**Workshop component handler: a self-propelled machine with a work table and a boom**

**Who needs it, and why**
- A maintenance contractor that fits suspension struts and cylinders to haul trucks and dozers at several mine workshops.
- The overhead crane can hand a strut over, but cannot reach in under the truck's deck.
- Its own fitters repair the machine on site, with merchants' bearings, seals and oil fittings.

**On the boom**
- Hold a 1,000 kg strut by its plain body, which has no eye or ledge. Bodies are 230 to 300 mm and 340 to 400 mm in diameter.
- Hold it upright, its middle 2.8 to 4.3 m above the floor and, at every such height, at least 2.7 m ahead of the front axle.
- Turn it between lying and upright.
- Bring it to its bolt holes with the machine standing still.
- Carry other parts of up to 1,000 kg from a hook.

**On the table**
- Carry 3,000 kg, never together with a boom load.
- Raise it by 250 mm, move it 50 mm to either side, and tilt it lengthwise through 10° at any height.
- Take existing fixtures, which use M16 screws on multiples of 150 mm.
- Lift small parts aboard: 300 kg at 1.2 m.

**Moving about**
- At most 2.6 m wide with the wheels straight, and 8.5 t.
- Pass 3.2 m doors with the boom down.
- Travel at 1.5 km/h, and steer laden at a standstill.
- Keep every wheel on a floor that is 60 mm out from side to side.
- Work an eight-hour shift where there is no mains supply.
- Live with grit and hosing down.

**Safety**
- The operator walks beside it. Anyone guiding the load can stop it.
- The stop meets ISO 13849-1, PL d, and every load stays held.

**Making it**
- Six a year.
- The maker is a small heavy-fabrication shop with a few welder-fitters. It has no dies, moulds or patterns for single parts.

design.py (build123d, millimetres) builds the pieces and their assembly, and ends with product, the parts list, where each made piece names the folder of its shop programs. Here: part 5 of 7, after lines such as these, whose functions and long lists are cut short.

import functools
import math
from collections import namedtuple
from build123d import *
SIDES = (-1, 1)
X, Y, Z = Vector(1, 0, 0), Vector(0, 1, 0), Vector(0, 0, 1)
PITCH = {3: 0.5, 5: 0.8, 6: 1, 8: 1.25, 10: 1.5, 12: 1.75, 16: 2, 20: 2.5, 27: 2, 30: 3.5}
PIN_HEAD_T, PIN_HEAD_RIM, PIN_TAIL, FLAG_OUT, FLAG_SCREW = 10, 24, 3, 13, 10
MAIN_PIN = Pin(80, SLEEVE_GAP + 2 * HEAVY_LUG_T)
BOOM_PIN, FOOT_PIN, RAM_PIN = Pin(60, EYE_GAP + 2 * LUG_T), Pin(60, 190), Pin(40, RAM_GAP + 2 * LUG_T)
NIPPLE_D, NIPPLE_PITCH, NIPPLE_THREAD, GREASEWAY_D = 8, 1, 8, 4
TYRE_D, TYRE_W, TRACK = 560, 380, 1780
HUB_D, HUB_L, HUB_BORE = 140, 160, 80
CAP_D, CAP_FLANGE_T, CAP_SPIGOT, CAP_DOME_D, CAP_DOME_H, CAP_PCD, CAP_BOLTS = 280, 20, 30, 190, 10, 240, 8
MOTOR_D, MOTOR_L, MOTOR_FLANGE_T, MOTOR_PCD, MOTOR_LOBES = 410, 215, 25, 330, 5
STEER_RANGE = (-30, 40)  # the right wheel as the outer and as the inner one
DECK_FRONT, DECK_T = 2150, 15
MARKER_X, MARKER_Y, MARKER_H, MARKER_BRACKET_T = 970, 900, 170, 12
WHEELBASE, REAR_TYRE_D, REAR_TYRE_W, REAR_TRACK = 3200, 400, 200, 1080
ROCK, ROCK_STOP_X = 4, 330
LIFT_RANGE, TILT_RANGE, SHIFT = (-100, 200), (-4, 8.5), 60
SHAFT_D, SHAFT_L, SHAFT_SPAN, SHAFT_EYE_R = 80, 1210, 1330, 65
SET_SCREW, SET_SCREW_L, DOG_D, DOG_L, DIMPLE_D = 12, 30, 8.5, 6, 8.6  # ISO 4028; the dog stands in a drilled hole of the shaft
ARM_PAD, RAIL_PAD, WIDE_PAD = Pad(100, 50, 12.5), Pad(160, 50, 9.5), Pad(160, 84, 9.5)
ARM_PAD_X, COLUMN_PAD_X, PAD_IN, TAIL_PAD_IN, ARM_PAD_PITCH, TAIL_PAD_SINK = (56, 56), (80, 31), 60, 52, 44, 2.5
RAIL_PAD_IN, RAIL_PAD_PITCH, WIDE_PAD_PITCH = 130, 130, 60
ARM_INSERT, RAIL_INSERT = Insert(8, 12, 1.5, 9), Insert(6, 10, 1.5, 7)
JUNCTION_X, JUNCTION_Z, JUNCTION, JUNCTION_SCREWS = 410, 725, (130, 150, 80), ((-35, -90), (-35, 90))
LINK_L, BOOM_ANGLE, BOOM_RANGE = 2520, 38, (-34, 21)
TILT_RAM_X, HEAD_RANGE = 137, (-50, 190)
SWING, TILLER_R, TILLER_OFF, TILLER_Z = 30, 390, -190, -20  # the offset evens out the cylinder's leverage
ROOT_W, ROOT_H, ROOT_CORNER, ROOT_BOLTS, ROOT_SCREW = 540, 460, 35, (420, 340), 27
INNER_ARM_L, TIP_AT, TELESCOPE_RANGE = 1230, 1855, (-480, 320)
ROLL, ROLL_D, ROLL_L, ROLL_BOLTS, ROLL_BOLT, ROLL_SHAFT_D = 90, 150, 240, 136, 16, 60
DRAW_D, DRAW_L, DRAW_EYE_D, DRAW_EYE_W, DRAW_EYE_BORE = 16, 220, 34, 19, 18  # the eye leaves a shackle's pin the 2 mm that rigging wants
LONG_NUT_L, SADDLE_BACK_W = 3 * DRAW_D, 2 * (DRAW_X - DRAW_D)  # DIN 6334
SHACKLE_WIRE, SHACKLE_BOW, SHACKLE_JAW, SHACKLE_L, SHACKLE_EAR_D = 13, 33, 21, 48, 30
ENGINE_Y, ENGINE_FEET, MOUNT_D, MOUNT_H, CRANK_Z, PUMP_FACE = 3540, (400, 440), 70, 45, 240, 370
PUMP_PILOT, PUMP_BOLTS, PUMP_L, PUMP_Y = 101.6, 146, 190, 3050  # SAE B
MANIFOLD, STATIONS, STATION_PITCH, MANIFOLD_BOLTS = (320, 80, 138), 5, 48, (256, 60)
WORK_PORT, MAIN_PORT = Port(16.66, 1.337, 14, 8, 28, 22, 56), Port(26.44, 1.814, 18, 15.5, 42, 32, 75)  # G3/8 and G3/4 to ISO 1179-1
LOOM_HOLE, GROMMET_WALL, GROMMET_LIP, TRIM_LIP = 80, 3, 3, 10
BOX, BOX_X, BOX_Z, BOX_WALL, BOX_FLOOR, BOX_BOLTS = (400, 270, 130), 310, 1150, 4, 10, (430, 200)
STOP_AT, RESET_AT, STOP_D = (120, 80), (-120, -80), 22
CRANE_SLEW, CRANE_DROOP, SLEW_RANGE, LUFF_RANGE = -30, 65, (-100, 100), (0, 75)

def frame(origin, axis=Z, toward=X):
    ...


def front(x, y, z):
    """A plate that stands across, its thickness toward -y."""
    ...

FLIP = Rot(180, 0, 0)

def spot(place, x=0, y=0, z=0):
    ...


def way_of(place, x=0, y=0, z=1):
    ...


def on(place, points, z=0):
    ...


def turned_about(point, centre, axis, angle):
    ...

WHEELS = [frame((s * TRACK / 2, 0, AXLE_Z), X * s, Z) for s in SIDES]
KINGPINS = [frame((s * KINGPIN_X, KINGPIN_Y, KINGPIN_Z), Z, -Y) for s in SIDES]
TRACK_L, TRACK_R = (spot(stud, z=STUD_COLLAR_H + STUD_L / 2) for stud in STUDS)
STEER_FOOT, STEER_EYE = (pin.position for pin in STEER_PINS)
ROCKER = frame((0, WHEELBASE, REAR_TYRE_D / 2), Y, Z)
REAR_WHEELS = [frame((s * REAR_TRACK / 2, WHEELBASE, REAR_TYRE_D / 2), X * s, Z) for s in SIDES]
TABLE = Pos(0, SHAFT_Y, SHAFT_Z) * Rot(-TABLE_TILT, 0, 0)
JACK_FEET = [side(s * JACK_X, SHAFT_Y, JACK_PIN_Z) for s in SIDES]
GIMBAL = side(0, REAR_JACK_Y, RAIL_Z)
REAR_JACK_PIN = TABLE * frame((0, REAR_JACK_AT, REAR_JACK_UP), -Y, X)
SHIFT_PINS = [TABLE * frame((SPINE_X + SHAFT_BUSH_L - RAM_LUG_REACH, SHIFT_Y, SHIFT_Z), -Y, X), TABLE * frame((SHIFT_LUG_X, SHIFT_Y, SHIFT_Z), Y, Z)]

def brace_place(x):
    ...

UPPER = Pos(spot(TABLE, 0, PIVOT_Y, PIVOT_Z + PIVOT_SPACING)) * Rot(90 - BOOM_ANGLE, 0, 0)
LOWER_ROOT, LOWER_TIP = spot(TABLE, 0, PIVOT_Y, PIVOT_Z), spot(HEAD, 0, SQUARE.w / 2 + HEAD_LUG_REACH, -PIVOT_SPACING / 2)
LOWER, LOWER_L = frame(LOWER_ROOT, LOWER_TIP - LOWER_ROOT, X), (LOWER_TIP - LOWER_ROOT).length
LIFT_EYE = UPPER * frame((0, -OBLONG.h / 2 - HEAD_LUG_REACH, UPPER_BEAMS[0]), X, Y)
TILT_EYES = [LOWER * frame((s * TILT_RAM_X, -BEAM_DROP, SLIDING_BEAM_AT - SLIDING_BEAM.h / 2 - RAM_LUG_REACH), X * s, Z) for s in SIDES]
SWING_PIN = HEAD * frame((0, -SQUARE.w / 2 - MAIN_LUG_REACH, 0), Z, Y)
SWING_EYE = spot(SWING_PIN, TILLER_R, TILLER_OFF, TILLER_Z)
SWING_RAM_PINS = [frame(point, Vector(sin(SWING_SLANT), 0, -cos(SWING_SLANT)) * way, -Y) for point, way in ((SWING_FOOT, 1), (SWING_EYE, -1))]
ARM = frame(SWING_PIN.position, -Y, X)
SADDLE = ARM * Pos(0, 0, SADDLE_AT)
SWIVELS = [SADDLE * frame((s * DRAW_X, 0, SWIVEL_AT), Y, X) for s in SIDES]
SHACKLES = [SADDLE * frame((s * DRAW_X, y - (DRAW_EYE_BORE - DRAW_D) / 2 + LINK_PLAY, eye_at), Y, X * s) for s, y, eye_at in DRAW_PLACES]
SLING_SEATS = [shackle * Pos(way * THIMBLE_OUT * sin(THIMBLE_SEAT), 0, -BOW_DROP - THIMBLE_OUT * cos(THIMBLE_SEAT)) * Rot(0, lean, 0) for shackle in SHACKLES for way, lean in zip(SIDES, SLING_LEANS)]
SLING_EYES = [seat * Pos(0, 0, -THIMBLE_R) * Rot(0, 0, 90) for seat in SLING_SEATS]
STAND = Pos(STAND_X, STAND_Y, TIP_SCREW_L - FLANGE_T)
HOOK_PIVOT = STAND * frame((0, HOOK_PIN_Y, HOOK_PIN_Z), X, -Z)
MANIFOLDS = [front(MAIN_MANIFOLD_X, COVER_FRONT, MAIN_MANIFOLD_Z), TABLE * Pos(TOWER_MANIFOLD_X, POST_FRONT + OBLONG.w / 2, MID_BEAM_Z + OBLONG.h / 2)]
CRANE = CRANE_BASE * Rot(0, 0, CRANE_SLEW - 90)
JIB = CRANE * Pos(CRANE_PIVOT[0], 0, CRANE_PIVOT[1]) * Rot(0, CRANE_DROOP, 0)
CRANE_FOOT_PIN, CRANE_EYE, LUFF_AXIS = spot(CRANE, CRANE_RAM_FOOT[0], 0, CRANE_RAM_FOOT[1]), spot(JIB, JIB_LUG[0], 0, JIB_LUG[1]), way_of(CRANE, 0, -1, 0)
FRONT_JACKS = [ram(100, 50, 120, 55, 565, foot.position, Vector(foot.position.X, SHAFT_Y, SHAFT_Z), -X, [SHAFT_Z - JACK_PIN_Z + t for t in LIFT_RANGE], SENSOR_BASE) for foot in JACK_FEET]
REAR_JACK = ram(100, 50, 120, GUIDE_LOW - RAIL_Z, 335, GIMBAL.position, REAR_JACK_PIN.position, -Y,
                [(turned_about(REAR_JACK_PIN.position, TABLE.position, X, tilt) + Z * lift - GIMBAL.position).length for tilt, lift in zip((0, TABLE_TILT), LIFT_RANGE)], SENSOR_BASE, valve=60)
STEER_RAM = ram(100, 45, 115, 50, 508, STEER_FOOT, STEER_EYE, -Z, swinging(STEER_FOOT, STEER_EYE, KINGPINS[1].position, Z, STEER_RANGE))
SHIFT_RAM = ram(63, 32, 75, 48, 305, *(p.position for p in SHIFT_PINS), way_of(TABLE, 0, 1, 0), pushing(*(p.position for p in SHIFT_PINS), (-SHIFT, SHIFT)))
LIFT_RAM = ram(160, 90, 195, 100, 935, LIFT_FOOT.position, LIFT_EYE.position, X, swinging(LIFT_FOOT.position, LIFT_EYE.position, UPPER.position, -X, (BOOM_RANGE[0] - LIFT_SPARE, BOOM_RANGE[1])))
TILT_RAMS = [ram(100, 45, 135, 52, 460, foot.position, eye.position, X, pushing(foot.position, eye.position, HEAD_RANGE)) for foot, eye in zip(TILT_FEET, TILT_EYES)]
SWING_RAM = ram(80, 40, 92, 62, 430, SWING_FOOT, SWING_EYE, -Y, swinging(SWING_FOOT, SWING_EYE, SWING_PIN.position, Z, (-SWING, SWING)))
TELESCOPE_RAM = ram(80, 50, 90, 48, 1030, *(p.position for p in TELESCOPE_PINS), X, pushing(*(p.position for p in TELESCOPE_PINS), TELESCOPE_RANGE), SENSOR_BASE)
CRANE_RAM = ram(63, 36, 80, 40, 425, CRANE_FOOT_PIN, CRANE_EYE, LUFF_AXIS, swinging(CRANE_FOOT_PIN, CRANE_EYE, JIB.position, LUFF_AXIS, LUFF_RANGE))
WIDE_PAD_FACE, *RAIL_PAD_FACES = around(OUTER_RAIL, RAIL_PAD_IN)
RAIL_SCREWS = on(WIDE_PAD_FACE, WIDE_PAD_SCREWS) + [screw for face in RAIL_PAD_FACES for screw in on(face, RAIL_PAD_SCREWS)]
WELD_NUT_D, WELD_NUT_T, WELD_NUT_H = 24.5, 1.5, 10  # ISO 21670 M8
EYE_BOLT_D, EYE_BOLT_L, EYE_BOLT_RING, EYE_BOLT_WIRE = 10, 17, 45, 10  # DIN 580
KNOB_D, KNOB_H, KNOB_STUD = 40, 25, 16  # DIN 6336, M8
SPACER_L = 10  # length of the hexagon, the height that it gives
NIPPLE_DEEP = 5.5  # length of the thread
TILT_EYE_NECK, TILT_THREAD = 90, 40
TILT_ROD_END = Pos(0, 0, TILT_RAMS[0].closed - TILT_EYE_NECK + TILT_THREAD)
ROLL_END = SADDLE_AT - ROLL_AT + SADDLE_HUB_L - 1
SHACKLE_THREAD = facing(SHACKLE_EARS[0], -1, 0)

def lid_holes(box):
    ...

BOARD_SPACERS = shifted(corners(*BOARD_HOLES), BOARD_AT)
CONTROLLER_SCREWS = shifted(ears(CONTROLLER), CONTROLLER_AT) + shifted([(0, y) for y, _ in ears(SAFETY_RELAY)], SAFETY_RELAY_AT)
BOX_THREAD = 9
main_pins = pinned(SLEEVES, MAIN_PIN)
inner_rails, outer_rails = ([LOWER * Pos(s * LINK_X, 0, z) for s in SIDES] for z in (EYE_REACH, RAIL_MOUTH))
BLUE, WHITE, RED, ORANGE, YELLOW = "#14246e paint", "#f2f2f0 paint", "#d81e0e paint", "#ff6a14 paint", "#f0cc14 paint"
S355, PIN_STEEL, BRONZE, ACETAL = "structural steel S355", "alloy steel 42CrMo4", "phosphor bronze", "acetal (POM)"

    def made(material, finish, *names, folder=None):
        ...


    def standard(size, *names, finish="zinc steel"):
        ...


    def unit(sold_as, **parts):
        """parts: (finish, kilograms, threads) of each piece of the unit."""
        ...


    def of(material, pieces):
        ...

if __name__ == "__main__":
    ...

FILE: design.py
    def thread(male, d, place, length, pitch=0):
        return {"male": male, "d": d, "pitch": pitch or PITCH[d], "from": tuple(place.position), "to": tuple(spot(place, z=-length))}

    def insert_threads(insert):
        return [thread(True, insert.d, FLIP, insert.length, insert.pitch), thread(False, insert.screw, FLIP, insert.length)]

    def lid_threads(box):
        return [thread(False, 6, place, 15) for place in on(Pos(), lid_holes(box), box[2])]

    def port_thread(port):
        return thread(True, port.d, Pos(), port.deep - 2, port.pitch)

    PUMP_BAR, WORKING_BAR = 207, 180  # at a standstill; left after the valves at full flow
    JACK_BAR, LIFT_BAR, TILT_BAR = 130, 60, 125  # reliefs in the cylinders' feed; at full reach, lift and head tilt stall at about 2.2 t, before the machine tips
    SWING_FORCE = 70_000  # at its port reliefs, either way
    STEER_FORCE = 112_000  # likewise; it steers the laden machine at a standstill, at full reach too

    def cylinder(r, more=""):
        return f"hydraulic cylinder {r.bore}/{r.rod} x {r.stroke:.0f}, {PUMP_BAR} bar, seal housings to ISO 5597, with counterbalance valve{more}"

    pieces = {
        **made(S355, BLUE, "Side rail", "Cross member", "Rail cap", "Nose plate", "Tail plate", "Deck", "Axle bulkhead", "Rock stop", "Jack lug", "Gimbal lug", "Guide sleeve", "Guide collar", "Steering shelf",
               "Marker bracket", "Crane pedestal", "Crane plate", "Front bulkhead", "Rear bulkhead", "Pivot sleeve", "Main lug", "Hood motor plate", "Hood outer plate", "Hood back", "Hood top", "Tie lug",
               "Steering lug", "Bearing cap", "Steering stud", "Stud cap", "Track rod", "Track rod end", "Track eye", "Axle plate", "Axle end", "Rear stub", "Rear cap", "Guide column", "Column cap", "Column lug",
               "Cradle spine", "Cradle front eye", "Cradle rear eye", "Cradle tie", "Cradle web", "Shift arm", "Table block", "Base front", "Base rail", "Base rear", "Tower post", "Mid beam", "Top beam", "Tower panel", "Brace", "Brace cap", "Centre strut",
               "Brace tie", "Strut prop", "Lift foot", "Foot boss", "Tower cheek", "Tower tab", "Tab gusset", "Square cap", "Oblong cap"),
        **made("mild steel S235", BLUE, "Engine cover", "Cover door", "Cover hatch", "Tank floor", "Tank shell", "Tank end", "Tank boss", "Drain boss"),
        **made("mild steel S235", WHITE, "Hand cover", "Nose cover"), **made("mild steel S235", "zinc steel", "Block shim", "Pivot shim"), **made(S355, "blackened steel", "Rear spacer"),
        **made(S355, WHITE, "Table top", "Table front beam", "Table rear beam", "Table side beam", "Table beam cap", "Table rib", "Shift lug", "Cable guard", "Ram lug", "Link eye", "Upper rail", "Upper rail cap", "Upper beam",
               "Sensor beam", "Inner rail", "Lower beam", "Doubler", "Outer rail", "Outer rail cap", "Sliding beam", "Root flange", "Outer arm", "Mouth collar", "Root gusset", "Lifting lug", "Inner arm",
               "Tip flange", "Nose flange", "Nose box", "Nose rib", "Nose keel", "Nose end", "Carrier plate"),
        **made(S355, RED, "Wheel rim", "Wheel disc", "Wheel hub", "Frame bar", "Frame post", "Frame cap", "Outrigger post", "Frame diagonal", "Diagonal wedge", "Outrigger front", "Outrigger back", "Outrigger sole", "Head lug", "Head ear", "Head bracket", "Yoke web",
               "Tiller", "Tiller rib", "Tiller end", "Saddle back", "Saddle cheek", "Saddle plate", "Saddle top plate", "Saddle seat", "Saddle horn", "Saddle hub", "Saddle cap", "Hook base", "Hook cheek", "Hook rib"),
        **made(S355, WHITE, "Lift lug", folder="head_lug"), **made(S355, BLUE, "Axle lug", folder="main_lug"),
        **made(S355, RED, "Swing lug", folder="main_lug"), **made(S355, RED, "Swing sleeve", folder="pivot_sleeve"), **made(S355, BLUE, "Cradle lug", folder="ram_lug"), **made(S355, RED, "Swing fork", folder="ram_lug"),
        **made(PIN_STEEL, "blackened steel", "Main pin", "Boom pin", "Foot pin", "Ram pin", "Swing pin", "Inner arm pin", "Hook pin", "Wheel stub"),
        **made(PIN_STEEL, "blackened steel", "Jack pin", "Steering pin", folder="swing_pin"), **made(PIN_STEEL, "blackened steel", "Gimbal pin", folder="ram_pin"),
        **made(PIN_STEEL, "zinc steel", "Swivel bar"), **made(S355, RED, "Swivel cap", folder="stud_cap"), **made("rubber NBR", "#d81e0e rubber", "Saddle lining"),
        **made(BRONZE, "bronze", "Sleeve bush", "Link bush", "Shaft bush"),
        **made(ACETAL, "dark grey plastic", "Mouth pad", "Tail pad", "Rail pad", "Wide rail pad", "Rail puck"),
        **made(PIN_STEEL, "chrome", "Front shaft", "Rear shaft"),  # quenched and tempered piston rod bar
        **made("aluminium 6061-T6", "anodised aluminium", "Manifold"),
        **made("FR4", "green plastic", "Stop board"),

        # Screws are grade 8.8 or better, and go in with medium thread locker.
        **standard("ISO4017 M10x20", "Main pin screw", "Boom pin screw", "Foot pin screw", "Ram pin screw", "Swing pin screw", "Jack pin screw", "Steering pin screw", "Gimbal pin screw", "Hook pin screw"),
        **standard("ISO4017 M16x40", "Bearing cap bolt", "Rear cap bolt", "Tower bolt", "Roll actuator bolt"), **standard("ISO4017 M16x70", "Hub screw"),
        **standard("ISO4017 M12x25", "Stud bolt", "Engine bolt"), **standard("ISO4017 M12x20", "Tank bolt", "Swivel bolt"),
        **standard("ISO4017 M20x40", "Saddle bolt", "Crane bolt"), **standard("ISO4017 M8x20", "Cooler bolt", "Silencer bolt", "Radio bolt", "Mouth pad screw"), **standard("ISO4032 M8", "Radio nut"),
        **standard("ISO4032 M10", "Eye nut"), **standard("ISO4032 M16", "Draw lock nut"), **standard("ISO7089 M16", "Draw washer"), **standard("ISO4032 M20", "Hook nut"),
        **standard("ISO4762 M16x45", "Wheel motor screw"), **standard("ISO4762 M20x45", "Nose screw", "Hook screw", finish="blackened steel"), **standard("ISO4762 M12x35", "Pump screw"),
        **standard("ISO4762 M12x160", "Table screw"), **standard("ISO7089 M12", "Table washer"),
        **standard("ISO4762 M8x16", "Tank top screw", "Controller screw", "Junction box screw", "Ear screw", "Work lamp screw"), **standard("ISO4762 M8x20", "Control box screw"),
        **standard("ISO4762 M8x150", "Manifold screw"), **standard("ISO4762 M6x16", "Lid screw"), **standard("ISO4762 M5x55", "Valve screw"), **standard("ISO7045 M3x6", "Board screw"),
        **standard("ISO7380 M6x12", "Rail pad screw"), **standard("ISO7380 M8x20", "Cover screw"), **standard("ISO7380 M8x16", "Doubler screw"), **standard("ISO7380 M8x12", "Hand cover screw"),
        **standard("ISO7380 M8x10", "Nose cover screw"), **standard("ISO7380 M6x16", "Inner arm pin screw"), **standard("ISO10642 M10x20", "Tail pad screw"),
        **unit("socket cap screw ISO 12474 M27 x 2 x 60, grade 10.9", Root_screw=("blackened steel", 0.5, thread(True, ROOT_SCREW, Pos(), 60))),
        **unit("dog point set screw ISO 4028 M12 x 30", Shaft_set_screw=("blackened steel", 0.021, thread(True, SET_SCREW, Pos(0, 0, SET_SCREW_L - DOG_L), SET_SCREW_L - DOG_L))),
        **unit("hardened washer ISO 7089, size 27", Root_washer=("blackened steel", 0.042)),
        **unit("grease nipple M8x1, DIN 71412 A, straight", **{name: ("zinc steel", 0.0044, thread(True, NIPPLE_D, Pos(), NIPPLE_DEEP, NIPPLE_PITCH)) for name in ("Sleeve_nipple", "Pin_nipple", "Ram_pin_nipple", "Swing_pin_nipple", "Jack_pin_nipple", "Steering_pin_nipple", "Gimbal_pin_nipple", "Shaft_nipple")}),
        **unit("parallel key DIN6885 A 22 x 14 x 140, steel C45", Wheel_key=("bright steel", 0.327)), **unit("parallel key DIN6885 A 18 x 11 x 160, steel C45", Saddle_key=("bright steel", 0.243)),
        **of("brass", unit("threaded insert for plastics, M8 in M12 x 1.5, 9 long", Mouth_pad_insert=("brass", 0.0045, *insert_threads(ARM_INSERT)))),
        **of("brass", unit("threaded insert for plastics, M6 in M10 x 1.5, 7 long", Rail_pad_insert=("brass", 0.003, *insert_threads(RAIL_INSERT)))),
        **of("rubber", unit("clip-on rubber edge trim with a steel core, for 3 mm sheet, 1.2 m", Cover_grommet=("black rubber", 0.16))),
        **of("PA6", unit("star knob DIN 6336, 40 mm, with steel stud M8 x 16", Cover_knob=("black plastic", 0.03, thread(True, 8, Pos(), KNOB_STUD)))),

        **unit("hexagon weld nut with flange ISO 21670 M8", Knob_nut=(BLUE, 0.012, thread(False, 8, FLIP, WELD_NUT_H))),
        **unit("eye bolt DIN 580 M10", Eye_bolt=("zinc steel", 0.11, thread(True, EYE_BOLT_D, Pos(), EYE_BOLT_L))),
        **of("rubber", unit("press-in shaft wiper 80 x 95 x 5, nitrile rubber on a steel ring", Shaft_wiper=("black rubber", 0.016))),
        **of("rubber", unit(f"rubber grommet for a {LOOM_HOLE} hole", Bulkhead_grommet=("black rubber", 0.018))),
        **unit("wrapped composite bush 50 x 55 x 40", Track_bush=("bronze", 0.13)),
        **of("brass", unit("male-female hexagon standoff M3 x 10 + 6, 5.5 across flats, brass", Board_spacer=("brass", 0.00223, thread(True, 3, Pos(0, 0, -0.75), 5.25), thread(False, 3, Pos(0, 0, SPACER_L), 6)))),
        **unit("sealed spherical roller bearing BS2-2216-2RS, 80 x 140 x 40", Front_bearing_inner_ring=("bright steel", 1.4), Front_bearing_outer_ring=("bright steel", 1)),
        **unit("sealed ball bearing 6212-2RS, 60 x 110 x 22", Rear_bearing_inner_ring=("bright steel", 0.42), Rear_bearing_outer_ring=("bright steel", 0.36)),
        **of("polyurethane", unit("solid polyurethane tread 560 x 380, bonded to the rim", Tyre=("#857566 rubber", 21))),
        **of("cast iron", unit("heavy-duty wheel 400 x 200, polyurethane on cast iron, seats for 6212", Rear_wheel=("#857566 rubber", 62))),

        **unit("two-speed radial piston wheel motor, 1.6 and 0.8 l/rev, shifting by its load, 207 bar, with case drain, spring-applied 6 kN m brake and its release valve", Wheel_motor_case=(RED, 92), Wheel_motor_shaft=("bright steel", 24)),
        **unit(cylinder(STEER_RAM, f", port reliefs for {STEER_FORCE // 1000} kN and spherical plain bearings"), Steering_barrel=(BLUE, 17), Steering_rod=("chrome", 8.5), Steering_ball=("bright steel", 0.4)),
        **unit(cylinder(FRONT_JACKS[0], f", {JACK_BAR} bar relief, balance port with a 0.8 mm orifice, position transducer and shaft eye"), Front_jack_barrel=(RED, 27),
               Front_jack_rod=("chrome", 15, thread(False, SET_SCREW, Pos(0, 0, FRONT_JACKS[0].closed + SHAFT_EYE_R), SHAFT_EYE_R - SHAFT_D / 2))),
        **unit(cylinder(REAR_JACK, ", position transducer, trunnions in a gimbal ring and a spherical plain bearing in the rod's eye"),
               Rear_jack_barrel=(RED, 33), Rear_jack_rod=("chrome", 12), Jack_gimbal=(RED, 22), Jack_top_ball=("bright steel", 0.4)),
        **unit(cylinder(SHIFT_RAM, " and bushed eyes"), Shift_barrel=(RED, 7), Shift_rod=("chrome", 3)),
        **unit(cylinder(LIFT_RAM, f", {LIFT_BAR} bar relief, fork foot and a pressure transducer on each chamber"),
               Lift_barrel=(RED, 92, thread(False, FLAG_SCREW, frame((FOOT_PIN.grip / 2, 0, FOOT_PIN.d / 2 + FLAG_OUT), X, Z), 15)), Lift_rod=("chrome", 56)),
        **unit(cylinder(TILT_RAMS[0], f", {TILT_BAR} bar relief, bushed eyes and a pressure transducer on each chamber"),
               Tilt_barrel=(RED, 26), Tilt_rod=("chrome", 7, thread(True, 30, TILT_ROD_END, TILT_THREAD)), Tilt_eye=(RED, 2, thread(False, 30, TILT_ROD_END, TILT_THREAD))),
        **unit(cylinder(SWING_RAM, f", port reliefs for {SWING_FORCE // 1000} kN and spherical plain bearings"), Swing_barrel=(RED, 13), Swing_rod=("chrome", 6), Swing_ball=("bright steel", 0.4)),
        **unit(cylinder(TELESCOPE_RAM, ", position transducer and four steel pipes"), Telescope_barrel=("black paint", 24), Telescope_rod=("chrome", 21)),
        **unit("helical rotary actuator 180 degrees, 2800 N m, with holding valve and two flat-face couplers", Roll_actuator_case=(RED, 22), Roll_actuator_shaft=(RED, 19, thread(False, 20, Pos(0, 0, ROLL_END), 40))),
        **unit("forged swing bolt M16 x 220 with an 18 mm eye, grade 8.8, threaded to the eye", Draw_bolt=("zinc steel", 0.33, thread(True, DRAW_D, Pos(0, 0, -DRAW_EYE_D / 2), DRAW_L - DRAW_EYE_D / 2))),
        **unit("hexagon coupling nut DIN 6334 M16 x 48, grade 8", Draw_nut=("zinc steel", 0.12, thread(False, DRAW_D, FLIP, LONG_NUT_L))),
        **unit("bow of a 13 mm screw-pin shackle, 2 t", Shackle=("zinc steel", 0.23, thread(False, DRAW_D, SHACKLE_THREAD, SHACKLE_WIRE))),
        **unit("screw pin of a 13 mm shackle, 2 t", Shackle_pin=("zinc steel", 0.1, thread(True, DRAW_D, Pos(0, 0, -SHACKLE_JAW - SHACKLE_WIRE), SHACKLE_WIRE))),
        **unit("thimble eye and ferrule of a 12 mm wire rope sling, 100 kN breaking load, 18 kN working load", Sling_eye=("zinc steel", 0.45)),
        **unit("forged eye hook, 2 t", Hook=(YELLOW, 3.2)),
        **unit("hydraulic service crane, 0.8 t m, with slewing motor, luffing cylinder, its own CAN valve bank and a loose 2 t hook with yoke and pin for the jib", Crane_base=("black paint", 55), Crane_column=(ORANGE, 70), Crane_jib=(ORANGE, 55), Crane_barrel=("black paint", 8), Crane_rod=("chrome", 4)),

        **of("cast iron", unit("diesel engine, 3 cylinders, 25 kW, 12 V starter, 60 A alternator and energise-to-run fuel solenoid, SAE B pump pad",
                               Engine=("dark grey paint", 165, *(thread(False, 12, front(0, -PUMP_FACE, CRANK_Z + s * PUMP_BOLTS / 2), 25) for s in SIDES)))),
        **of("rubber", unit("rubber engine mount 70 x 45, M12 male and female", Engine_mount=("black rubber", 0.35, thread(True, 12, Pos(), DECK_T), thread(False, 12, Pos(0, 0, MOUNT_H), 16)))),
        **of("cast iron", unit("piston pump 28 cm3, 60 l/min, SAE B, its pressure set electrically from 20 to 207 bar, with case drain and a block of relief, check and normally open 12 V dump valves", Pump=("black paint", 22))),
        **of("aluminium", unit("radiator and oil cooler, 520 x 520", Cooler=("black paint", 18))),
        **of("stainless steel", unit("silencer with heat guard and 45 mm tail pipe", Silencer=("stainless steel", 7))),
        **of("aluminium", unit("tank-top suction strainer, 100 l/min, with gasket", Suction_strainer=("aluminium", 1.2))),
        **of("aluminium", unit("tank-top return filter, 10 micron, with gasket", Return_filter=("aluminium", 1.8))),
        **of("aluminium", unit("filler breather with level switch and gasket", Filler_breather=("black plastic", 0.7))),
        **of("aluminium", unit("tank-top drain header, three ports, with down pipe and gasket", Drain_header=("aluminium", 0.9))),
        **of("HDPE", unit("fuel tank, 40 l", Fuel_tank=("black plastic", 5))),
        **of("PP", unit("starter battery 12 V 95 Ah in its box, with lockable isolator and fuses of 250 A and 20 A", Battery=("black plastic", 26))),
        **unit("emergency pump 12 V 1.6 kW, with contactor, push button and relief valve", Emergency_pump=("black paint", 11)),
        **unit("flow divider and combiner, 2 x 30 l/min, with an equalising orifice", Flow_divider=("zinc steel", 4.5)),
        **unit("twin tee block, two lines into two outlets each, G3/8, 250 bar", Jack_tee_block=("zinc steel", 4.5)),
        **unit("proportional valve ISO 4401-03, 12 V 2.4 A, CAN", Valve=("blackened steel", 1.9)),
        **unit("hose end G3/8 with soft seal, crimped", Hose_end=("zinc steel", 0.11, port_thread(WORK_PORT))), **unit("screw plug G3/8 with soft seal", Drain_plug=("zinc steel", 0.045, port_thread(WORK_PORT))),
        **unit("hose end G3/4 with soft seal, crimped on DN19 hose", Main_hose_end=("zinc steel", 0.28, port_thread(MAIN_PORT))),
        **unit("pressure sensor 250 bar, G3/4", Pressure_sensor=("stainless steel", 0.2, port_thread(MAIN_PORT))), **unit("oil temperature sensor, G3/4", Temperature_sensor=("brass", 0.2, port_thread(MAIN_PORT))),
        **of("aluminium", unit("sealed inclinometer, CAN", Inclinometer=("black paint", 0.15))),
        **of("aluminium", unit("die-cast enclosure 400 x 270 x 130, IP66, with glands", Control_box=(BLUE, 5.2, *lid_threads(BOX), *(thread(False, d, place, BOX_THREAD) for d, points in ((3, BOARD_SPACERS), (8, CONTROLLER_SCREWS)) for place in on(Pos(), points, BOX_FLOOR))))),
        **of("aluminium", unit("lid of the die-cast enclosure 400 x 270, with gasket", Control_lid=(BLUE, 1.2))),
        **of("PC", unit("junction box 130 x 150 x 80, IP66, with glands and terminals", Junction_box=("light grey plastic", 0.5, *lid_threads(JUNCTION)))),
        **of("PC", unit("lid of the junction box 130 x 150, with gasket", Junction_lid=("light grey plastic", 0.1))),
        **of("aluminium", unit("sealed mobile controller 12 V, CAN, with protected outputs", Controller=("black paint", 1.1))),
        **of("PA6", unit("emergency stop button 22 mm, 40 mm head, twist release, 2 NC", Stop_button=("red plastic", 0.056, thread(True, STOP_D, Pos(), 13, 1.5)))),
        **of("PA6", unit("push button 22 mm, blue, 1 NO", Reset_button=("blue plastic", 0.035, thread(True, STOP_D, Pos(), 13, 1.5)))),
        **of("PC", unit("emergency stop station 68 x 68, IP66, twist release, 2 NC, with gland", Stop_station=("#f0cc14 plastic", 0.15), Station_button=("red plastic", 0.03))),
        **of("PA6", unit("dual-channel safety relay 12 V, PL d, cross-fault detection, monitored reset, three force-guided 6 A contacts", Safety_relay=("#f0cc14 plastic", 0.25))),
        **of("PA6", unit("fixing ring M22 x 1.5", Stop_button_nut=("grey plastic", 0.004, thread(False, STOP_D, Pos(0, 0, 6), 6, 1.5)))),
        **of("PA6", unit("radio receiver 12 V, CAN, with two stop relays and a second, stop-only hand unit", Radio_receiver=("#f0cc14 plastic", 2.2))), **of("PA6", unit("radio transmitter in its charging dock", Radio_transmitter=("#f4e63c plastic", 1.8))),
        **of("aluminium", unit("LED work lamp 12 V 18 W, with a foot for one M8 screw", Work_lamp=("black paint", 0.6), Work_lamp_lens=("white plastic", 0.08))),
        **of("PC", unit("amber LED marker lamp 12 V 3 W, M12 stud", Marker_lamp=("#f4d21e plastic", 0.25, thread(True, 12, Pos(), MARKER_BRACKET_T)))),
    }

    # ------------------------------------------------------------ what belongs together

    def copies(*texts):
        """'Rail cap 1-2, Deck' stands for Rail cap-1, Rail cap-2 and Deck-1."""
        names = []
        for item in (item.strip() for text in texts for item in text.split(",")):
            name, _, numbers = item.rpartition(" ") if item[-1].isdigit() else (item, "", "1")
            numbers = [int(n) for n in numbers.split("-")]
            names += [item] if item[0] == "@" else [f"{name}-{k}" for k in range(numbers[0], numbers[-1] + 1)]
        return names

    def share(name, each, k):
        """The copies that fall to the k-th owner, from 0, when each has so many."""
        return f"{name} {each * k + 1}-{each * (k + 1)}"

    def shares(k, **each):
        return ", ".join(share(name.replace("_", " "), count, k) for name, count in each.items())

    NIPPLED = ("Ram pin", "Swing pin", "Jack pin", "Steering pin", "Gimbal pin")

    def pins(name, numbers):
        return f"{name} {numbers}, {name} screw {numbers}" + f", {name} nipple {numbers}" * (name in NIPPLED)

    HANDS = ("left", "right")
    STEER_FORK = ([], ["Steering lug 1-2, Steering ball 2", pins("Steering pin", 2)])
    bodies = {
        "chassis": copies("Side rail 1-2"),
        **{f"{hand} hood": copies(shares(k, Hood_top=1, Hood_motor_plate=1, Hood_outer_plate=1, Hood_back=1, Tie_lug=1, Bearing_cap=1, Bearing_cap_bolt=CAP_BOLTS, Front_bearing_outer_ring=1,
                                         Wheel_motor_case=1, Wheel_motor_screw=MOTOR_LOBES, Main_lug=2, Steering_stud=1, Stud_cap=1, Stud_bolt=1), pins("Main pin", k + 1), *STEER_FORK[k])
           for k, hand in enumerate(HANDS)},
        **{f"{hand} wheel": copies(shares(k, Wheel_rim=1, Tyre=1, Wheel_disc=2, Wheel_hub=2, Wheel_stub=1, Front_bearing_inner_ring=1, Wheel_motor_shaft=1, Wheel_key=2)) for k, hand in enumerate(HANDS)},
        "track rod": copies("Track rod, Track rod end 1-2, Track eye 1-2, Track bush 1-2"),
        "steering barrel": copies("Steering barrel"), "steering rod": copies("Steering rod"),
        "rear axle": copies("Pivot sleeve 3, Sleeve bush 5-6, Sleeve nipple 3, Axle plate 1-2, Axle end 1-2, Rear stub 1-2, Rear bearing inner ring 1-4, Rear spacer 1-2, Rear cap 1-2, Rear cap bolt 1-2"),
        **{f"{hand} rear wheel": copies(shares(k, Rear_wheel=1, Rear_bearing_outer_ring=2)) for k, hand in enumerate(HANDS)},
        "carriage": copies("Guide column, Column cap, Column lug 1-2, Tail pad 1-8, Tail pad screw 1-16, Front shaft, Shaft set screw 1-4, Front jack rod 1-2"),
        **{f"{hand} jack barrel": copies(f"Front jack barrel {k}") for k, hand in enumerate(HANDS, 1)},
        "cradle": copies("Cradle spine 1-2, Cradle front eye 1-2, Cradle rear eye 1-2, Cradle tie 1-2, Cradle web 1-2, Shift arm, Cradle lug 1-2, Shaft bush 1-2, Shaft nipple 1-2",
                         "Rear shaft, Shaft set screw 5-6, Jack top ball", pins("Ram pin", 3), pins("Jack pin", 1)),
        "shift barrel": copies("Shift barrel"), "shift rod": copies("Shift rod"),
        "jack gimbal": copies("Jack gimbal"), "rear jack barrel": copies("Rear jack barrel"), "rear jack rod": copies("Rear jack rod"),
        "table": copies("Table top, Table front beam, Table rear beam, Table side beam 1-2, Table beam cap 1-4, Table rib 1-2, Shift lug 1-2, Cable guard, Table screw 1-8, Table washer 1-8, Table block 1-4, Shaft bush 3-6",
                        "Shaft wiper 1-8, Shaft nipple 3-6, Block shim 1-4, Work lamp, Work lamp lens, Work lamp screw", pins("Ram pin", 4),
                        "Base front, Base rail 1-3, Base rear, Square cap 1-3, Oblong cap 1-4, Tower post 1-2, Mid beam, Top beam, Tower panel, Brace 1-2, Brace cap 1-2, Centre strut, Brace tie 1-2",
                        "Strut prop, Lift foot, Foot boss, Link bush 17-18, Tower cheek 1-8, Pivot shim 1-8, Tower tab 1-6, Tab gusset 1-12, Tower bolt 1-12, Pin nipple 1-4", pins("Boom pin", "1-4"),
                        "Manifold 2, Manifold screw 5-8, Valve 6-10, Valve screw 21-40, Hose end 11-20, Main hose end 5-6, Pressure sensor, Temperature sensor, Junction box, Junction box screw 1-2, Junction lid, Lid screw 5-8"),
        "upper link": copies("Upper rail 1-2, Upper rail cap 1-4, Upper beam 1-2, Sensor beam, Lift lug 1-2, Link eye 1-4, Link bush 1-8, Pin nipple 9, Inclinometer 2, Ear screw 13-14", pins("Boom pin", 9)),
        "lift barrel": copies("Lift barrel, Pin nipple 10", pins("Foot pin", 1)), "lift rod": copies("Lift rod"),
        "lower link": copies("Inner rail 1-2, Lower beam, Doubler 1-2, Doubler screw 1-8, Rail puck 1-8, Link eye 5-6, Link bush 9-12, Ram lug 1-4", pins("Ram pin", "5-6")),
        "sliding link": copies("Outer rail 1-2, Outer rail cap 1-2, Sliding beam, Eye bolt 3, Wide rail pad 1-2, Rail pad 1-6, Rail pad insert 1-20, Rail pad screw 1-20, Link eye 7-8, Link bush 13-16, Ram lug 5-8", pins("Ram pin", "7-8")),
        **{f"{hand} tilt barrel": copies(f"Tilt barrel {k}") for k, hand in enumerate(HANDS, 1)},
        **{f"{hand} tilt rod": copies(f"Tilt rod {k}, Tilt eye {k}") for k, hand in enumerate(HANDS, 1)},
        "head": copies("Frame bar 1-2, Frame post, Outrigger post, Frame cap 1-3, Frame diagonal, Diagonal wedge, Outrigger front, Outrigger back, Outrigger sole, Head lug 1-4, Head ear 1-2, Head bracket 1-2",
                       "Swing lug 1-2, Swing fork 1-2, Swing ball 1, Pivot shim 9-16, Pin nipple 5-8, Inclinometer 3, Ear screw 15-16", pins("Boom pin", "5-8"), pins("Main pin", 4), pins("Swing pin", 1)),
        "arm": copies("Swing sleeve, Sleeve bush 7-8, Sleeve nipple 4, Carrier plate, Yoke web, Tiller 1-2, Tiller rib, Tiller end, Swing fork 3-4, Swing ball 2, Root flange, Outer arm, Mouth collar, Root gusset 1-6",
                      "Lifting lug 1-4, Ram lug 9-10, Root washer 1-4, Root screw 1-4, Mouth pad 9-16, Mouth pad insert 17-32, Mouth pad screw 17-32, Telescope barrel, Hand cover, Hand cover screw 1-2",
                      "Stop station 3, Station button 3, Ear screw 21-22", pins("Swing pin", 2), pins("Ram pin", 9)),
        "swing barrel": copies("Swing barrel"), "swing rod": copies("Swing rod"),
        "inner arm": copies("Inner arm, Tip flange, Tail pad 9-16, Tail pad screw 17-32, Telescope rod, Nose flange, Nose box, Nose rib 1-2, Nose keel, Nose end, Nose screw 1-4, Roll actuator case, Roll actuator bolt 1-4",
                            "Nose cover, Nose cover screw 1-2", pins("Inner arm pin", 1)),
        "saddle": copies("Roll actuator shaft, Saddle key, Saddle back, Saddle hub, Hub screw 1-2, Saddle seat, Saddle lining, Saddle plate, Saddle top plate, Saddle cheek 1-2, Saddle horn 1-2, Saddle cap, Saddle bolt"),
        **{f"{hand} swivel": copies(shares(k, Swivel_bar=1, Swivel_cap=2, Swivel_bolt=2), *(shares(n, Draw_bolt=1, Draw_washer=1, Draw_nut=1, Draw_lock_nut=1) for n in (k, k + 2))) for k, hand in enumerate(HANDS)},
        **{f"shackle {k}": copies(f"Shackle {k}, Shackle pin {k}") for k in range(1, len(SHACKLES) + 1)},
        **{f"sling eye {k}": copies(f"Sling eye {k}") for k in range(1, len(SLING_EYES) + 1)},
        "hook attachment": copies("Hook base, Hook cheek 1-2, Hook rib 1-2, Hook screw 1-4, Hook nut 1-4", pins("Hook pin", 1)), "hook": copies("Hook"),
        "crane column": copies("Crane column"), "crane jib": copies("Crane jib"), "crane barrel": copies("Crane barrel"), "crane rod": copies("Crane rod"),
    }

    def joined(kind, *pairs):
        """Each pair is 'these > those': the first are dealt out in turn to the second; 'these & those' joins each to each."""
        joins = []
        for pair in pairs:
            first, second = (copies(text) for text in pair.replace("&", ">").split(">"))
            joins += [[a, b, kind] for a in first for b in second] if "&" in pair else [[a, second[k * len(second) // len(first)], kind] for k, a in enumerate(first)]
        return joins

    joins = joined(
        "weld",
        "Cross member 1-2, Tail plate, Deck, Axle bulkhead 1-2 & Side rail 1-2", "Rail cap 1-2 > Side rail 1-2", "Marker bracket 1-2 > Side rail 1-2", "Nose plate 1-4 > Rail cap 1-2", "Nose plate 1-4 > Pivot sleeve 1-2",
        "Tail plate, Cross member 2, Axle bulkhead 1-2, Rock stop 1-2, Crane pedestal, Front bulkhead, Rear bulkhead > Deck", "Crane plate > Crane pedestal", "Axle lug 1-2 > Axle bulkhead 1-2",
        "Rock stop 1-2 & Axle bulkhead 1-2",
        "Jack lug 1-4, Guide sleeve > Cross member 1", "Gimbal lug 1-2 > Cross member 2", "Guide collar > Guide sleeve", "Steering shelf 1-2 & Cross member 1, Guide sleeve",
        *(f"{name} 1-2 > Hood top 1-2" for name in ("Hood motor plate", "Hood outer plate", "Hood back", "Tie lug", "Steering stud")),
        "Hood motor plate 1-2 > Hood back 1-2", "Hood outer plate 1-2 > Hood back 1-2", "Main lug 1-4 > Hood back 1-2", "Steering lug 1-2 & Hood back 2, Hood motor plate 2",
        "Wheel disc 1-4 > Wheel rim 1-2", "Wheel hub 1-4 > Wheel disc 1-4", "Track rod end 1-2 > Track rod", "Track eye 1-2 > Track rod end 1-2",
        "Pivot sleeve 3, Axle end 1-2 & Axle plate 1-2", "Rear stub 1-2 > Axle end 1-2",
        "Guide column, Column lug 1-2 > Column cap", "Cradle tie 1-2, Cradle web 1-2 & Cradle spine 1-2", "Cradle spine 2, Cradle lug 1-2 > Shift arm",
        "Cradle front eye 1-2 > Cradle spine 1-2", "Cradle rear eye 1-2 > Cradle spine 1-2",
        "Table front beam, Table rear beam, Table side beam 1-2, Table rib 1-2 > Table top", "Table front beam, Table rear beam & Table side beam 1-2", "Table beam cap 1-2 > Table side beam 1-2",
        "Table beam cap 3-4 > Table side beam 1-2", "Shift lug 1-2 > Table front beam", "Cable guard > Table side beam 2",
        "Base rail 1-3 & Base front, Base rear", "Square cap 1-2, Centre strut > Base front", "Oblong cap 1-2, Tower post 1-2, Tower panel > Base rear", "Oblong cap 3-4 > Tower post 1-2",
        "Mid beam, Top beam, Tower panel & Tower post 1-2", "Tower panel > Mid beam", "Brace 1-2 > Base rail 1, Base rail 3", "Brace 1-2 > Tower post 1-2", "Brace cap 1-2 > Brace 1-2", "Brace tie 1-2 > Brace 1-2",
        "Square cap 3, Brace tie 1-2, Strut prop, Lift foot, Base rail 2 > Centre strut", "Strut prop > Base rail 2", "Foot boss > Lift foot", "Tower cheek 1-4 > Tower post 1-2", "Tower cheek 5-8 > Tower post 1-2",
        "Tower tab 1-6 > Base rail 1, Base rail 3", "Tab gusset 1-12 > Base rail 1, Base rail 3", "Tab gusset 1-12 > Tower tab 1-6",
        "Upper beam 1-2, Sensor beam & Upper rail 1-2", "Upper rail cap 1-2 > Upper rail 1-2", "Upper rail cap 3-4 > Upper rail 1-2", "Link eye 1-4 > Upper rail cap 1-4", "Lift lug 1-2 > Upper beam 1",
        "Inner rail 1-2, Doubler 1-2, Ram lug 1-4 > Lower beam", "Doubler 1-2 > Inner rail 1-2", "Link eye 5-6 > Inner rail 1-2",
        "Outer rail 1-2, Ram lug 5-8 > Sliding beam", "Outer rail cap 1-2 > Outer rail 1-2", "Link eye 7-8 > Outer rail cap 1-2",
        "Frame bar 1-2 & Frame post, Outrigger post", "Frame cap 2-3 > Frame post", "Frame cap 1, Frame diagonal, Outrigger front, Outrigger back > Outrigger post",
        "Diagonal wedge, Outrigger front, Outrigger back, Outrigger sole > Frame diagonal", "Diagonal wedge > Frame bar 1",
        "Head lug 1, Head lug 3 > Frame bar 1", "Head ear 1-2 > Frame bar 2", "Head lug 2, Head bracket 1, Head lug 4, Head bracket 2 > Outrigger post, Frame post", "Swing lug 1-2 > Frame bar 1-2",
        "Yoke web, Tiller 1-2 & Swing sleeve, Carrier plate", "Tiller end, Tiller rib & Tiller 1-2", "Tiller rib & Tiller end, Carrier plate", "Swing fork 1-4 > Outrigger back, Tiller end",
        "Root flange, Mouth collar, Root gusset 1-6, Lifting lug 1-4 > Outer arm", "Root gusset 1-6, Ram lug 9-10 > Root flange", "Tip flange > Inner arm",
        "Nose flange, Nose end, Nose rib 1-2, Nose keel > Nose box", "Nose rib 1-2, Nose keel > Nose flange",
        "Saddle hub, Saddle plate, Saddle top plate & Saddle back, Saddle seat", "Saddle cheek 1-2 & Saddle back, Saddle plate, Saddle top plate", "Saddle horn 1-2 > Saddle seat", "Saddle horn 1-2 > Saddle cheek 1-2",
        "Hook cheek 1-2, Hook rib 1-2 > Hook base", "Hook rib 1-2 > Hook cheek 1-2",
        "Tank shell, Tank end 1-2 > Tank floor", "Tank end 1-2, Tank boss 1-4, Drain boss > Tank shell", "Knob nut 1-8 > Engine cover",
    ) + joined(
        "press",
        "Sleeve bush 1-8 > Pivot sleeve 1-3, Swing sleeve", "Link bush 1-18 > Link eye 1-8, Foot boss", "Shaft bush 1-6 > Cradle front eye 1-2, Table block 1-4", "Shaft wiper 1-8 > Table block 1-4",
        "Track bush 1-2 > Track eye 1-2", "Rail puck 1-8 > Inner rail 1-2",
        "Wheel stub 1-2 > Wheel hub 2, Wheel hub 4", "Wheel motor shaft 1-2 > Wheel hub 1, Wheel hub 3", "Front bearing inner ring 1-2 > Wheel stub 1-2", "Rear bearing outer ring 1-4 > Rear wheel 1-2",
    ) + joined("glue", "Tyre 1-2 > Wheel rim 1-2", "Saddle lining & Saddle seat, Saddle horn 1-2") + joined("clamp", "Cover grommet > Engine cover")

    # ------------------------------------------------------------ motion

    def joint(name, kind, base, moves, point, axis, travel=None, **more):
        return {"name": name, "type": kind, "on": base, "moves": moves, "at": tuple(point), "axis": tuple(axis), **({"range": list(travel)} if travel else {}), **more}

    def loop(first, second, point, axis, **more):
        return {"between": [first, second], "at": tuple(point), "axis": tuple(axis), **more}

    def ram_joints(name, base, r, kind="hinge"):
        """A cylinder swings on its foot, and its rod slides."""
        return [joint(f"{name} foot", kind, base, f"{name} barrel", r.place.position, way_of(r.place, 1, 0, 0)),
                joint(f"{name} stroke", "slide", f"{name} barrel", f"{name} rod", r.place.position, way_of(r.place), (-r.out, r.stroke - r.out))]

    TABLE_UP, TABLE_REAR, ALONG_UPPER, OVER_UPPER, ALONG_LOWER, OVER_LOWER = (way_of(place, *way) for place, ways in ((TABLE, (Z, Y)), (UPPER, (Z, Y)), (LOWER, (Z, Y))) for way in ways)
    joints = [
        joint("steering", "hinge", "chassis", "right hood", KINGPINS[1].position, Z, STEER_RANGE),
        joint("left kingpin", "hinge", "chassis", "left hood", KINGPINS[0].position, Z),
        joint("track rod end", "hinge", "right hood", "track rod", TRACK_R, Z),
        *ram_joints("steering", "chassis", STEER_RAM, "ball"),
        *(joint(f"{hand} drive", "hinge", f"{hand} hood", f"{hand} wheel", wheel.position, X) for hand, wheel in zip(HANDS, WHEELS)),
        joint("axle rock", "hinge", "chassis", "rear axle", ROCKER.position, Y, (-ROCK, ROCK), holds_by="load"),
        *(joint(f"{hand} rear hub", "hinge", "rear axle", f"{hand} rear wheel", wheel.position, X) for hand, wheel in zip(HANDS, REAR_WHEELS)),
        joint("table lift", "slide", "chassis", "carriage", TABLE.position, Z, LIFT_RANGE),
        *(joint(f"{hand} jack stroke", "slide", "carriage", f"{hand} jack barrel", jack.place.position, -Z, LIFT_RANGE) for hand, jack in zip(HANDS, FRONT_JACKS)),
        # Lift and tilt share the rear jack's stroke: all of the lift is there for a table anywhere between level and as drawn, all of the tilt for lifts of -20 to 140.
        joint("table tilt", "hinge", "carriage", "cradle", TABLE.position, X, TILT_RANGE),
        joint("jack gimbal", "hinge", "chassis", "jack gimbal", GIMBAL.position, X),
        *ram_joints("rear jack", "jack gimbal", REAR_JACK),
        joint("side shift", "slide", "cradle", "table", TABLE.position, X, (-SHIFT, SHIFT)),
        *ram_joints("shift", "cradle", SHIFT_RAM),
        joint("boom lift", "hinge", "table", "upper link", UPPER.position, -X, BOOM_RANGE),
        *ram_joints("lift", "table", LIFT_RAM),
        joint("lower pivot", "hinge", "table", "lower link", LOWER_ROOT, -X),
        # Over the whole strokes of both lift and tilt cylinders, the lower link stays 37 degrees or more from its dead centre.
        joint("head tilt", "slide", "lower link", "sliding link", LOWER_TIP, ALONG_LOWER, HEAD_RANGE),
        *(part for hand, r in zip(HANDS, TILT_RAMS) for part in ram_joints(f"{hand} tilt", "lower link", r)),
        joint("head pivot", "hinge", "upper link", "head", spot(UPPER, z=LINK_L), X),
        joint("arm swing", "hinge", "head", "arm", SWING_PIN.position, Z, (-SWING, SWING)),
        *ram_joints("swing", "head", SWING_RAM, "ball"),
        joint("telescope", "slide", "arm", "inner arm", ARM.position, -Y, TELESCOPE_RANGE),
        joint("saddle roll", "hinge", "inner arm", "saddle", SADDLE.position, -Y, (-ROLL, ROLL)),
        *(joint(f"{hand} swivel", "hinge", "saddle", f"{hand} swivel", swivel.position, Z, slack=True) for hand, swivel in zip(HANDS, SWIVELS)),
        *(joint(f"shackle {k}", "hinge", f"{hand} swivel", f"shackle {k}", shackle.position, X, slack=True) for k, (hand, shackle) in enumerate(zip(HANDS * 2, SHACKLES), 1)),
        *(joint(f"sling eye {k}", "hinge", f"shackle {(k + 1) // 2}", f"sling eye {k}", seat.position, Y, slack=True) for k, seat in enumerate(SLING_SEATS, 1)),
        joint("hook attachment", "slide", "chassis", "hook attachment", STAND.position, -Y, (0, 1000), loose=True),
        joint("hook", "hinge", "hook attachment", "hook", HOOK_PIVOT.position, X, slack=True),
        joint("crane slew", "hinge", "chassis", "crane column", CRANE.position, Z, SLEW_RANGE),
        joint("crane luff", "hinge", "crane column", "crane jib", JIB.position, LUFF_AXIS, LUFF_RANGE),
        *ram_joints("crane", "crane column", CRANE_RAM),
    ]
    loops = [
        loop("track rod", "left hood", TRACK_L, Z), loop("steering rod", "right hood", STEER_EYE, Z, type="ball"), loop("rear jack rod", "cradle", REAR_JACK_PIN.position, TABLE_REAR, type="ball"), loop("lift rod", "upper link", LIFT_EYE.position, X),
        loop("sliding link", "head", LOWER_TIP, X), loop("swing rod", "arm", SWING_EYE, way_of(SWING_RAM_PINS[1]), type="ball"), loop("crane rod", "crane jib", CRANE_EYE, LUFF_AXIS),
        loop("shift rod", "table", SHIFT_PINS[1].position, TABLE_REAR), *(loop(f"{hand} jack barrel", "chassis", foot.position, X) for hand, foot in zip(HANDS, JACK_FEET)),
        *(loop(f"{hand} tilt rod", "sliding link", eye.position, X) for hand, eye in zip(HANDS, TILT_EYES)),
    ]

    def drive(name, by, stalled, speed):
        """A cylinder has no brake: its counterbalance valve holds the load"""
        return {"joint": name, "by": copies(by), "rated": round(stalled * WORKING_BAR / PUMP_BAR), "peak": round(stalled), "speed": speed, "brake": True}

    def push(r, bar=PUMP_BAR):
        return bar / 10 * math.pi * r.bore**2 / 4

    def pull(r):
        return push(r) * (1 - (r.rod / r.bore) ** 2)

    def lever(r, pivot, axis, travel):
        """The least arm of a cylinder about a pivot within the joint's range, in m."""
        foot, eye = r.place.position, spot(r.place, z=r.closed + r.out)
        return min(abs((pivot - foot).cross((turned_about(eye, pivot, axis, a) - foot).normalized()).dot(axis)) for a in travel) / 1000

    drives = [
        *(drive(f"{hand} drive", shares(k, Wheel_motor_case=1, Wheel_motor_shaft=1), 4500, 110) for k, hand in enumerate(HANDS)),  # full torque up to half this speed
        drive("steering", "Steering barrel, Steering rod", STEER_FORCE * lever(STEER_RAM, KINGPINS[1].position, Z, STEER_RANGE), 10),
        drive("table lift", "Front jack barrel 1, Front jack rod 1", 2 * push(FRONT_JACKS[0], JACK_BAR), 20),  # both jacks lift, one is listed
        drive("table tilt", "Rear jack barrel, Rear jack rod", pull(REAR_JACK) * lever(REAR_JACK, TABLE.position, X, TILT_RANGE), 1),
        drive("side shift", "Shift barrel, Shift rod", pull(SHIFT_RAM), 20),
        drive("boom lift", "Lift barrel, Lift rod", push(LIFT_RAM, LIFT_BAR) * lever(LIFT_RAM, UPPER.position, -X, BOOM_RANGE), 3),
        drive("head tilt", "Tilt barrel 1, Tilt rod 1", 2 * push(TILT_RAMS[0], TILT_BAR), 18),  # both cylinders push, one is listed
        drive("arm swing", "Swing barrel, Swing rod", SWING_FORCE * lever(SWING_RAM, SWING_PIN.position, Z, (-SWING, SWING)), 5),
        drive("telescope", "Telescope barrel, Telescope rod", pull(TELESCOPE_RAM), 50),
        drive("saddle roll", "Roll actuator case, Roll actuator shaft", 2800, 10),
        drive("crane slew", "Crane base, Crane column", 1500, 10),
        drive("crane luff", "Crane barrel, Crane rod", push(CRANE_RAM) * lever(CRANE_RAM, JIB.position, LUFF_AXIS, LUFF_RANGE), 10),
    ]

    # ------------------------------------------------------------ order of assembly

    def moves(way, travel, then=()):
        return {"path": [tuple(move) for move in (way * travel, *then)]} if then else {"from": tuple(way), "travel": travel}

    def put(names, way=None, travel=100, then=(), **more):
        return [{"put": copies(names), **(moves(way, travel, then) if way else {}), **more}]

    def singly(names, ways, travel=100, then=()):
        """One step each; a way is a direction, or a place whose z is the direction."""
        names = copies(names)
        ways = [way_of(way) if isinstance(way, Location) else way for way in ways]
        return [{"put": [name], **moves(ways[k * len(ways) // len(names)], travel, then)} for k, name in enumerate(names)]

    def group(name, *steps):
        return [{"group": name, "steps": [step for some in steps for step in some]}]

    def pin_in(name, numbers, heads, pin, then=()):
        first = int(str(numbers).split("-")[0]) - 1
        heads = heads[first:first + len(copies(f"{name} {numbers}"))]
        return singly(f"{name} {numbers}", heads, pin.grip + 10, then) + singly(f"{name} screw {numbers}", heads, 30, then) + (singly(f"{name} nipple {numbers}", heads, 20, then) if name in NIPPLED else [])

    def valve_bank(k, hose_ends, ports):
        place = MANIFOLDS[k]
        return group(f"valve bank {k + 1}", put(f"Manifold {k + 1}"), put(share("Valve", STATIONS, k), way_of(place)), put(share("Valve screw", 4 * STATIONS, k), way_of(place), 70),
                     singly(hose_ends, [place * port for port in ports], 25)) + put(f"@valve bank {k + 1}", way_of(place), 20, [way_of(place, 0, 400, 0)]) + singly(share("Manifold screw", 4, k), [place], 160)

    def wheel_unit(k):
        out, n, hand = X * SIDES[k], k + 1, HANDS[k]
        return group(f"{hand} wheel", put(f"Wheel rim {n}"), singly(share("Wheel disc", 2, k), (-out, out)), singly(share("Wheel hub", 2, k), (-out, out), HUB_L + 20), put(f"Tyre {n}", out, TYRE_W + 20)) + group(
            f"{hand} motor", put(f"Wheel motor case {n}, Wheel motor shaft {n}"), singly(share("Wheel key", 2, k), (Z, -Z), 30)) + group(
            f"{hand} hood", put(f"Hood top {n}"), put(f"Hood motor plate {n}, Hood outer plate {n}", -Z), put(f"Hood back {n}", Y), put(share("Main lug", 2, k), Y), put(f"Tie lug {n}, Steering stud {n}", Z),
            singly("Steering lug 1-2", [Y - X]) if hand == "right" else [],
            put(f"@{hand} wheel", -Y, TYRE_D + 50), put(f"@{hand} motor", -out, HUB_L + 100), put(share("Wheel motor screw", MOTOR_LOBES, k), -out, 60), put(f"Wheel stub {n}", out, HUB_L + 100),
            put(f"Front bearing inner ring {n}, Front bearing outer ring {n}", out, 60), put(f"Bearing cap {n}", out, 60), put(share("Bearing cap bolt", CAP_BOLTS, k), out, 60),
        ) + put(f"@{hand} hood", -Y, 350) + pin_in("Main pin", n, main_pins, MAIN_PIN)

    def rear_wheel(k):
        out, (inner, outer) = X * SIDES[k], (f"Rear bearing inner ring {n}, Rear bearing outer ring {n}" for n in (2 * k + 1, 2 * k + 2))
        return group(f"rear wheel {k + 1}", put(f"Rear wheel {k + 1}"), put(inner, -out, 40), put(f"Rear spacer {k + 1}", out, REAR_TYRE_W), put(outer, out, 40)) + put(
            f"@rear wheel {k + 1}", out, REAR_TYRE_W + 10) + put(f"Rear cap {k + 1}", out, 30) + put(f"Rear cap bolt {k + 1}", out, 50)

    def pad_in(pad, inserts, face, *way):
        return group(pad.lower(), put(pad), put(inserts, way_of(face), 20)) + put(f"@{pad.lower()}", *way)

    def mouth_pads(faces, first, way):
        return [step for k, face in enumerate(faces, first) for step in pad_in(f"Mouth pad {k}", share("Mouth pad insert", 2, k - 1), face, way, 2 * PAD_IN)]

    def rail_pads(k):
        """Each comes in from the side along the inner rail, and slides into the mouth."""
        first, faces = len(RAIL_SCREWS) * k, [outer_rails[k] * face for face in (WIDE_PAD_FACE, *RAIL_PAD_FACES)]
        pads = [(f"Wide rail pad {k + 1}", first + 1, first + 4), *((f"Rail pad {3 * k + n + 1}", first + 2 * n + 5, first + 2 * n + 6) for n in range(3))]
        return [step for (pad, low, high), face in zip(pads, faces)
                for step in pad_in(pad, f"Rail pad insert {low}-{high}", face, -ALONG_LOWER, RAIL_PAD_IN + RAIL_PAD.length / 2 + 5, [way_of(face) * 30 + OVER_LOWER * 300 * (abs(way_of(face).X) > 0.5)])]

    OUT = (-X, X)
    brace_axis, brace_top = way_of(brace_place(0)), way_of(brace_place(0), 1, 0, 0)
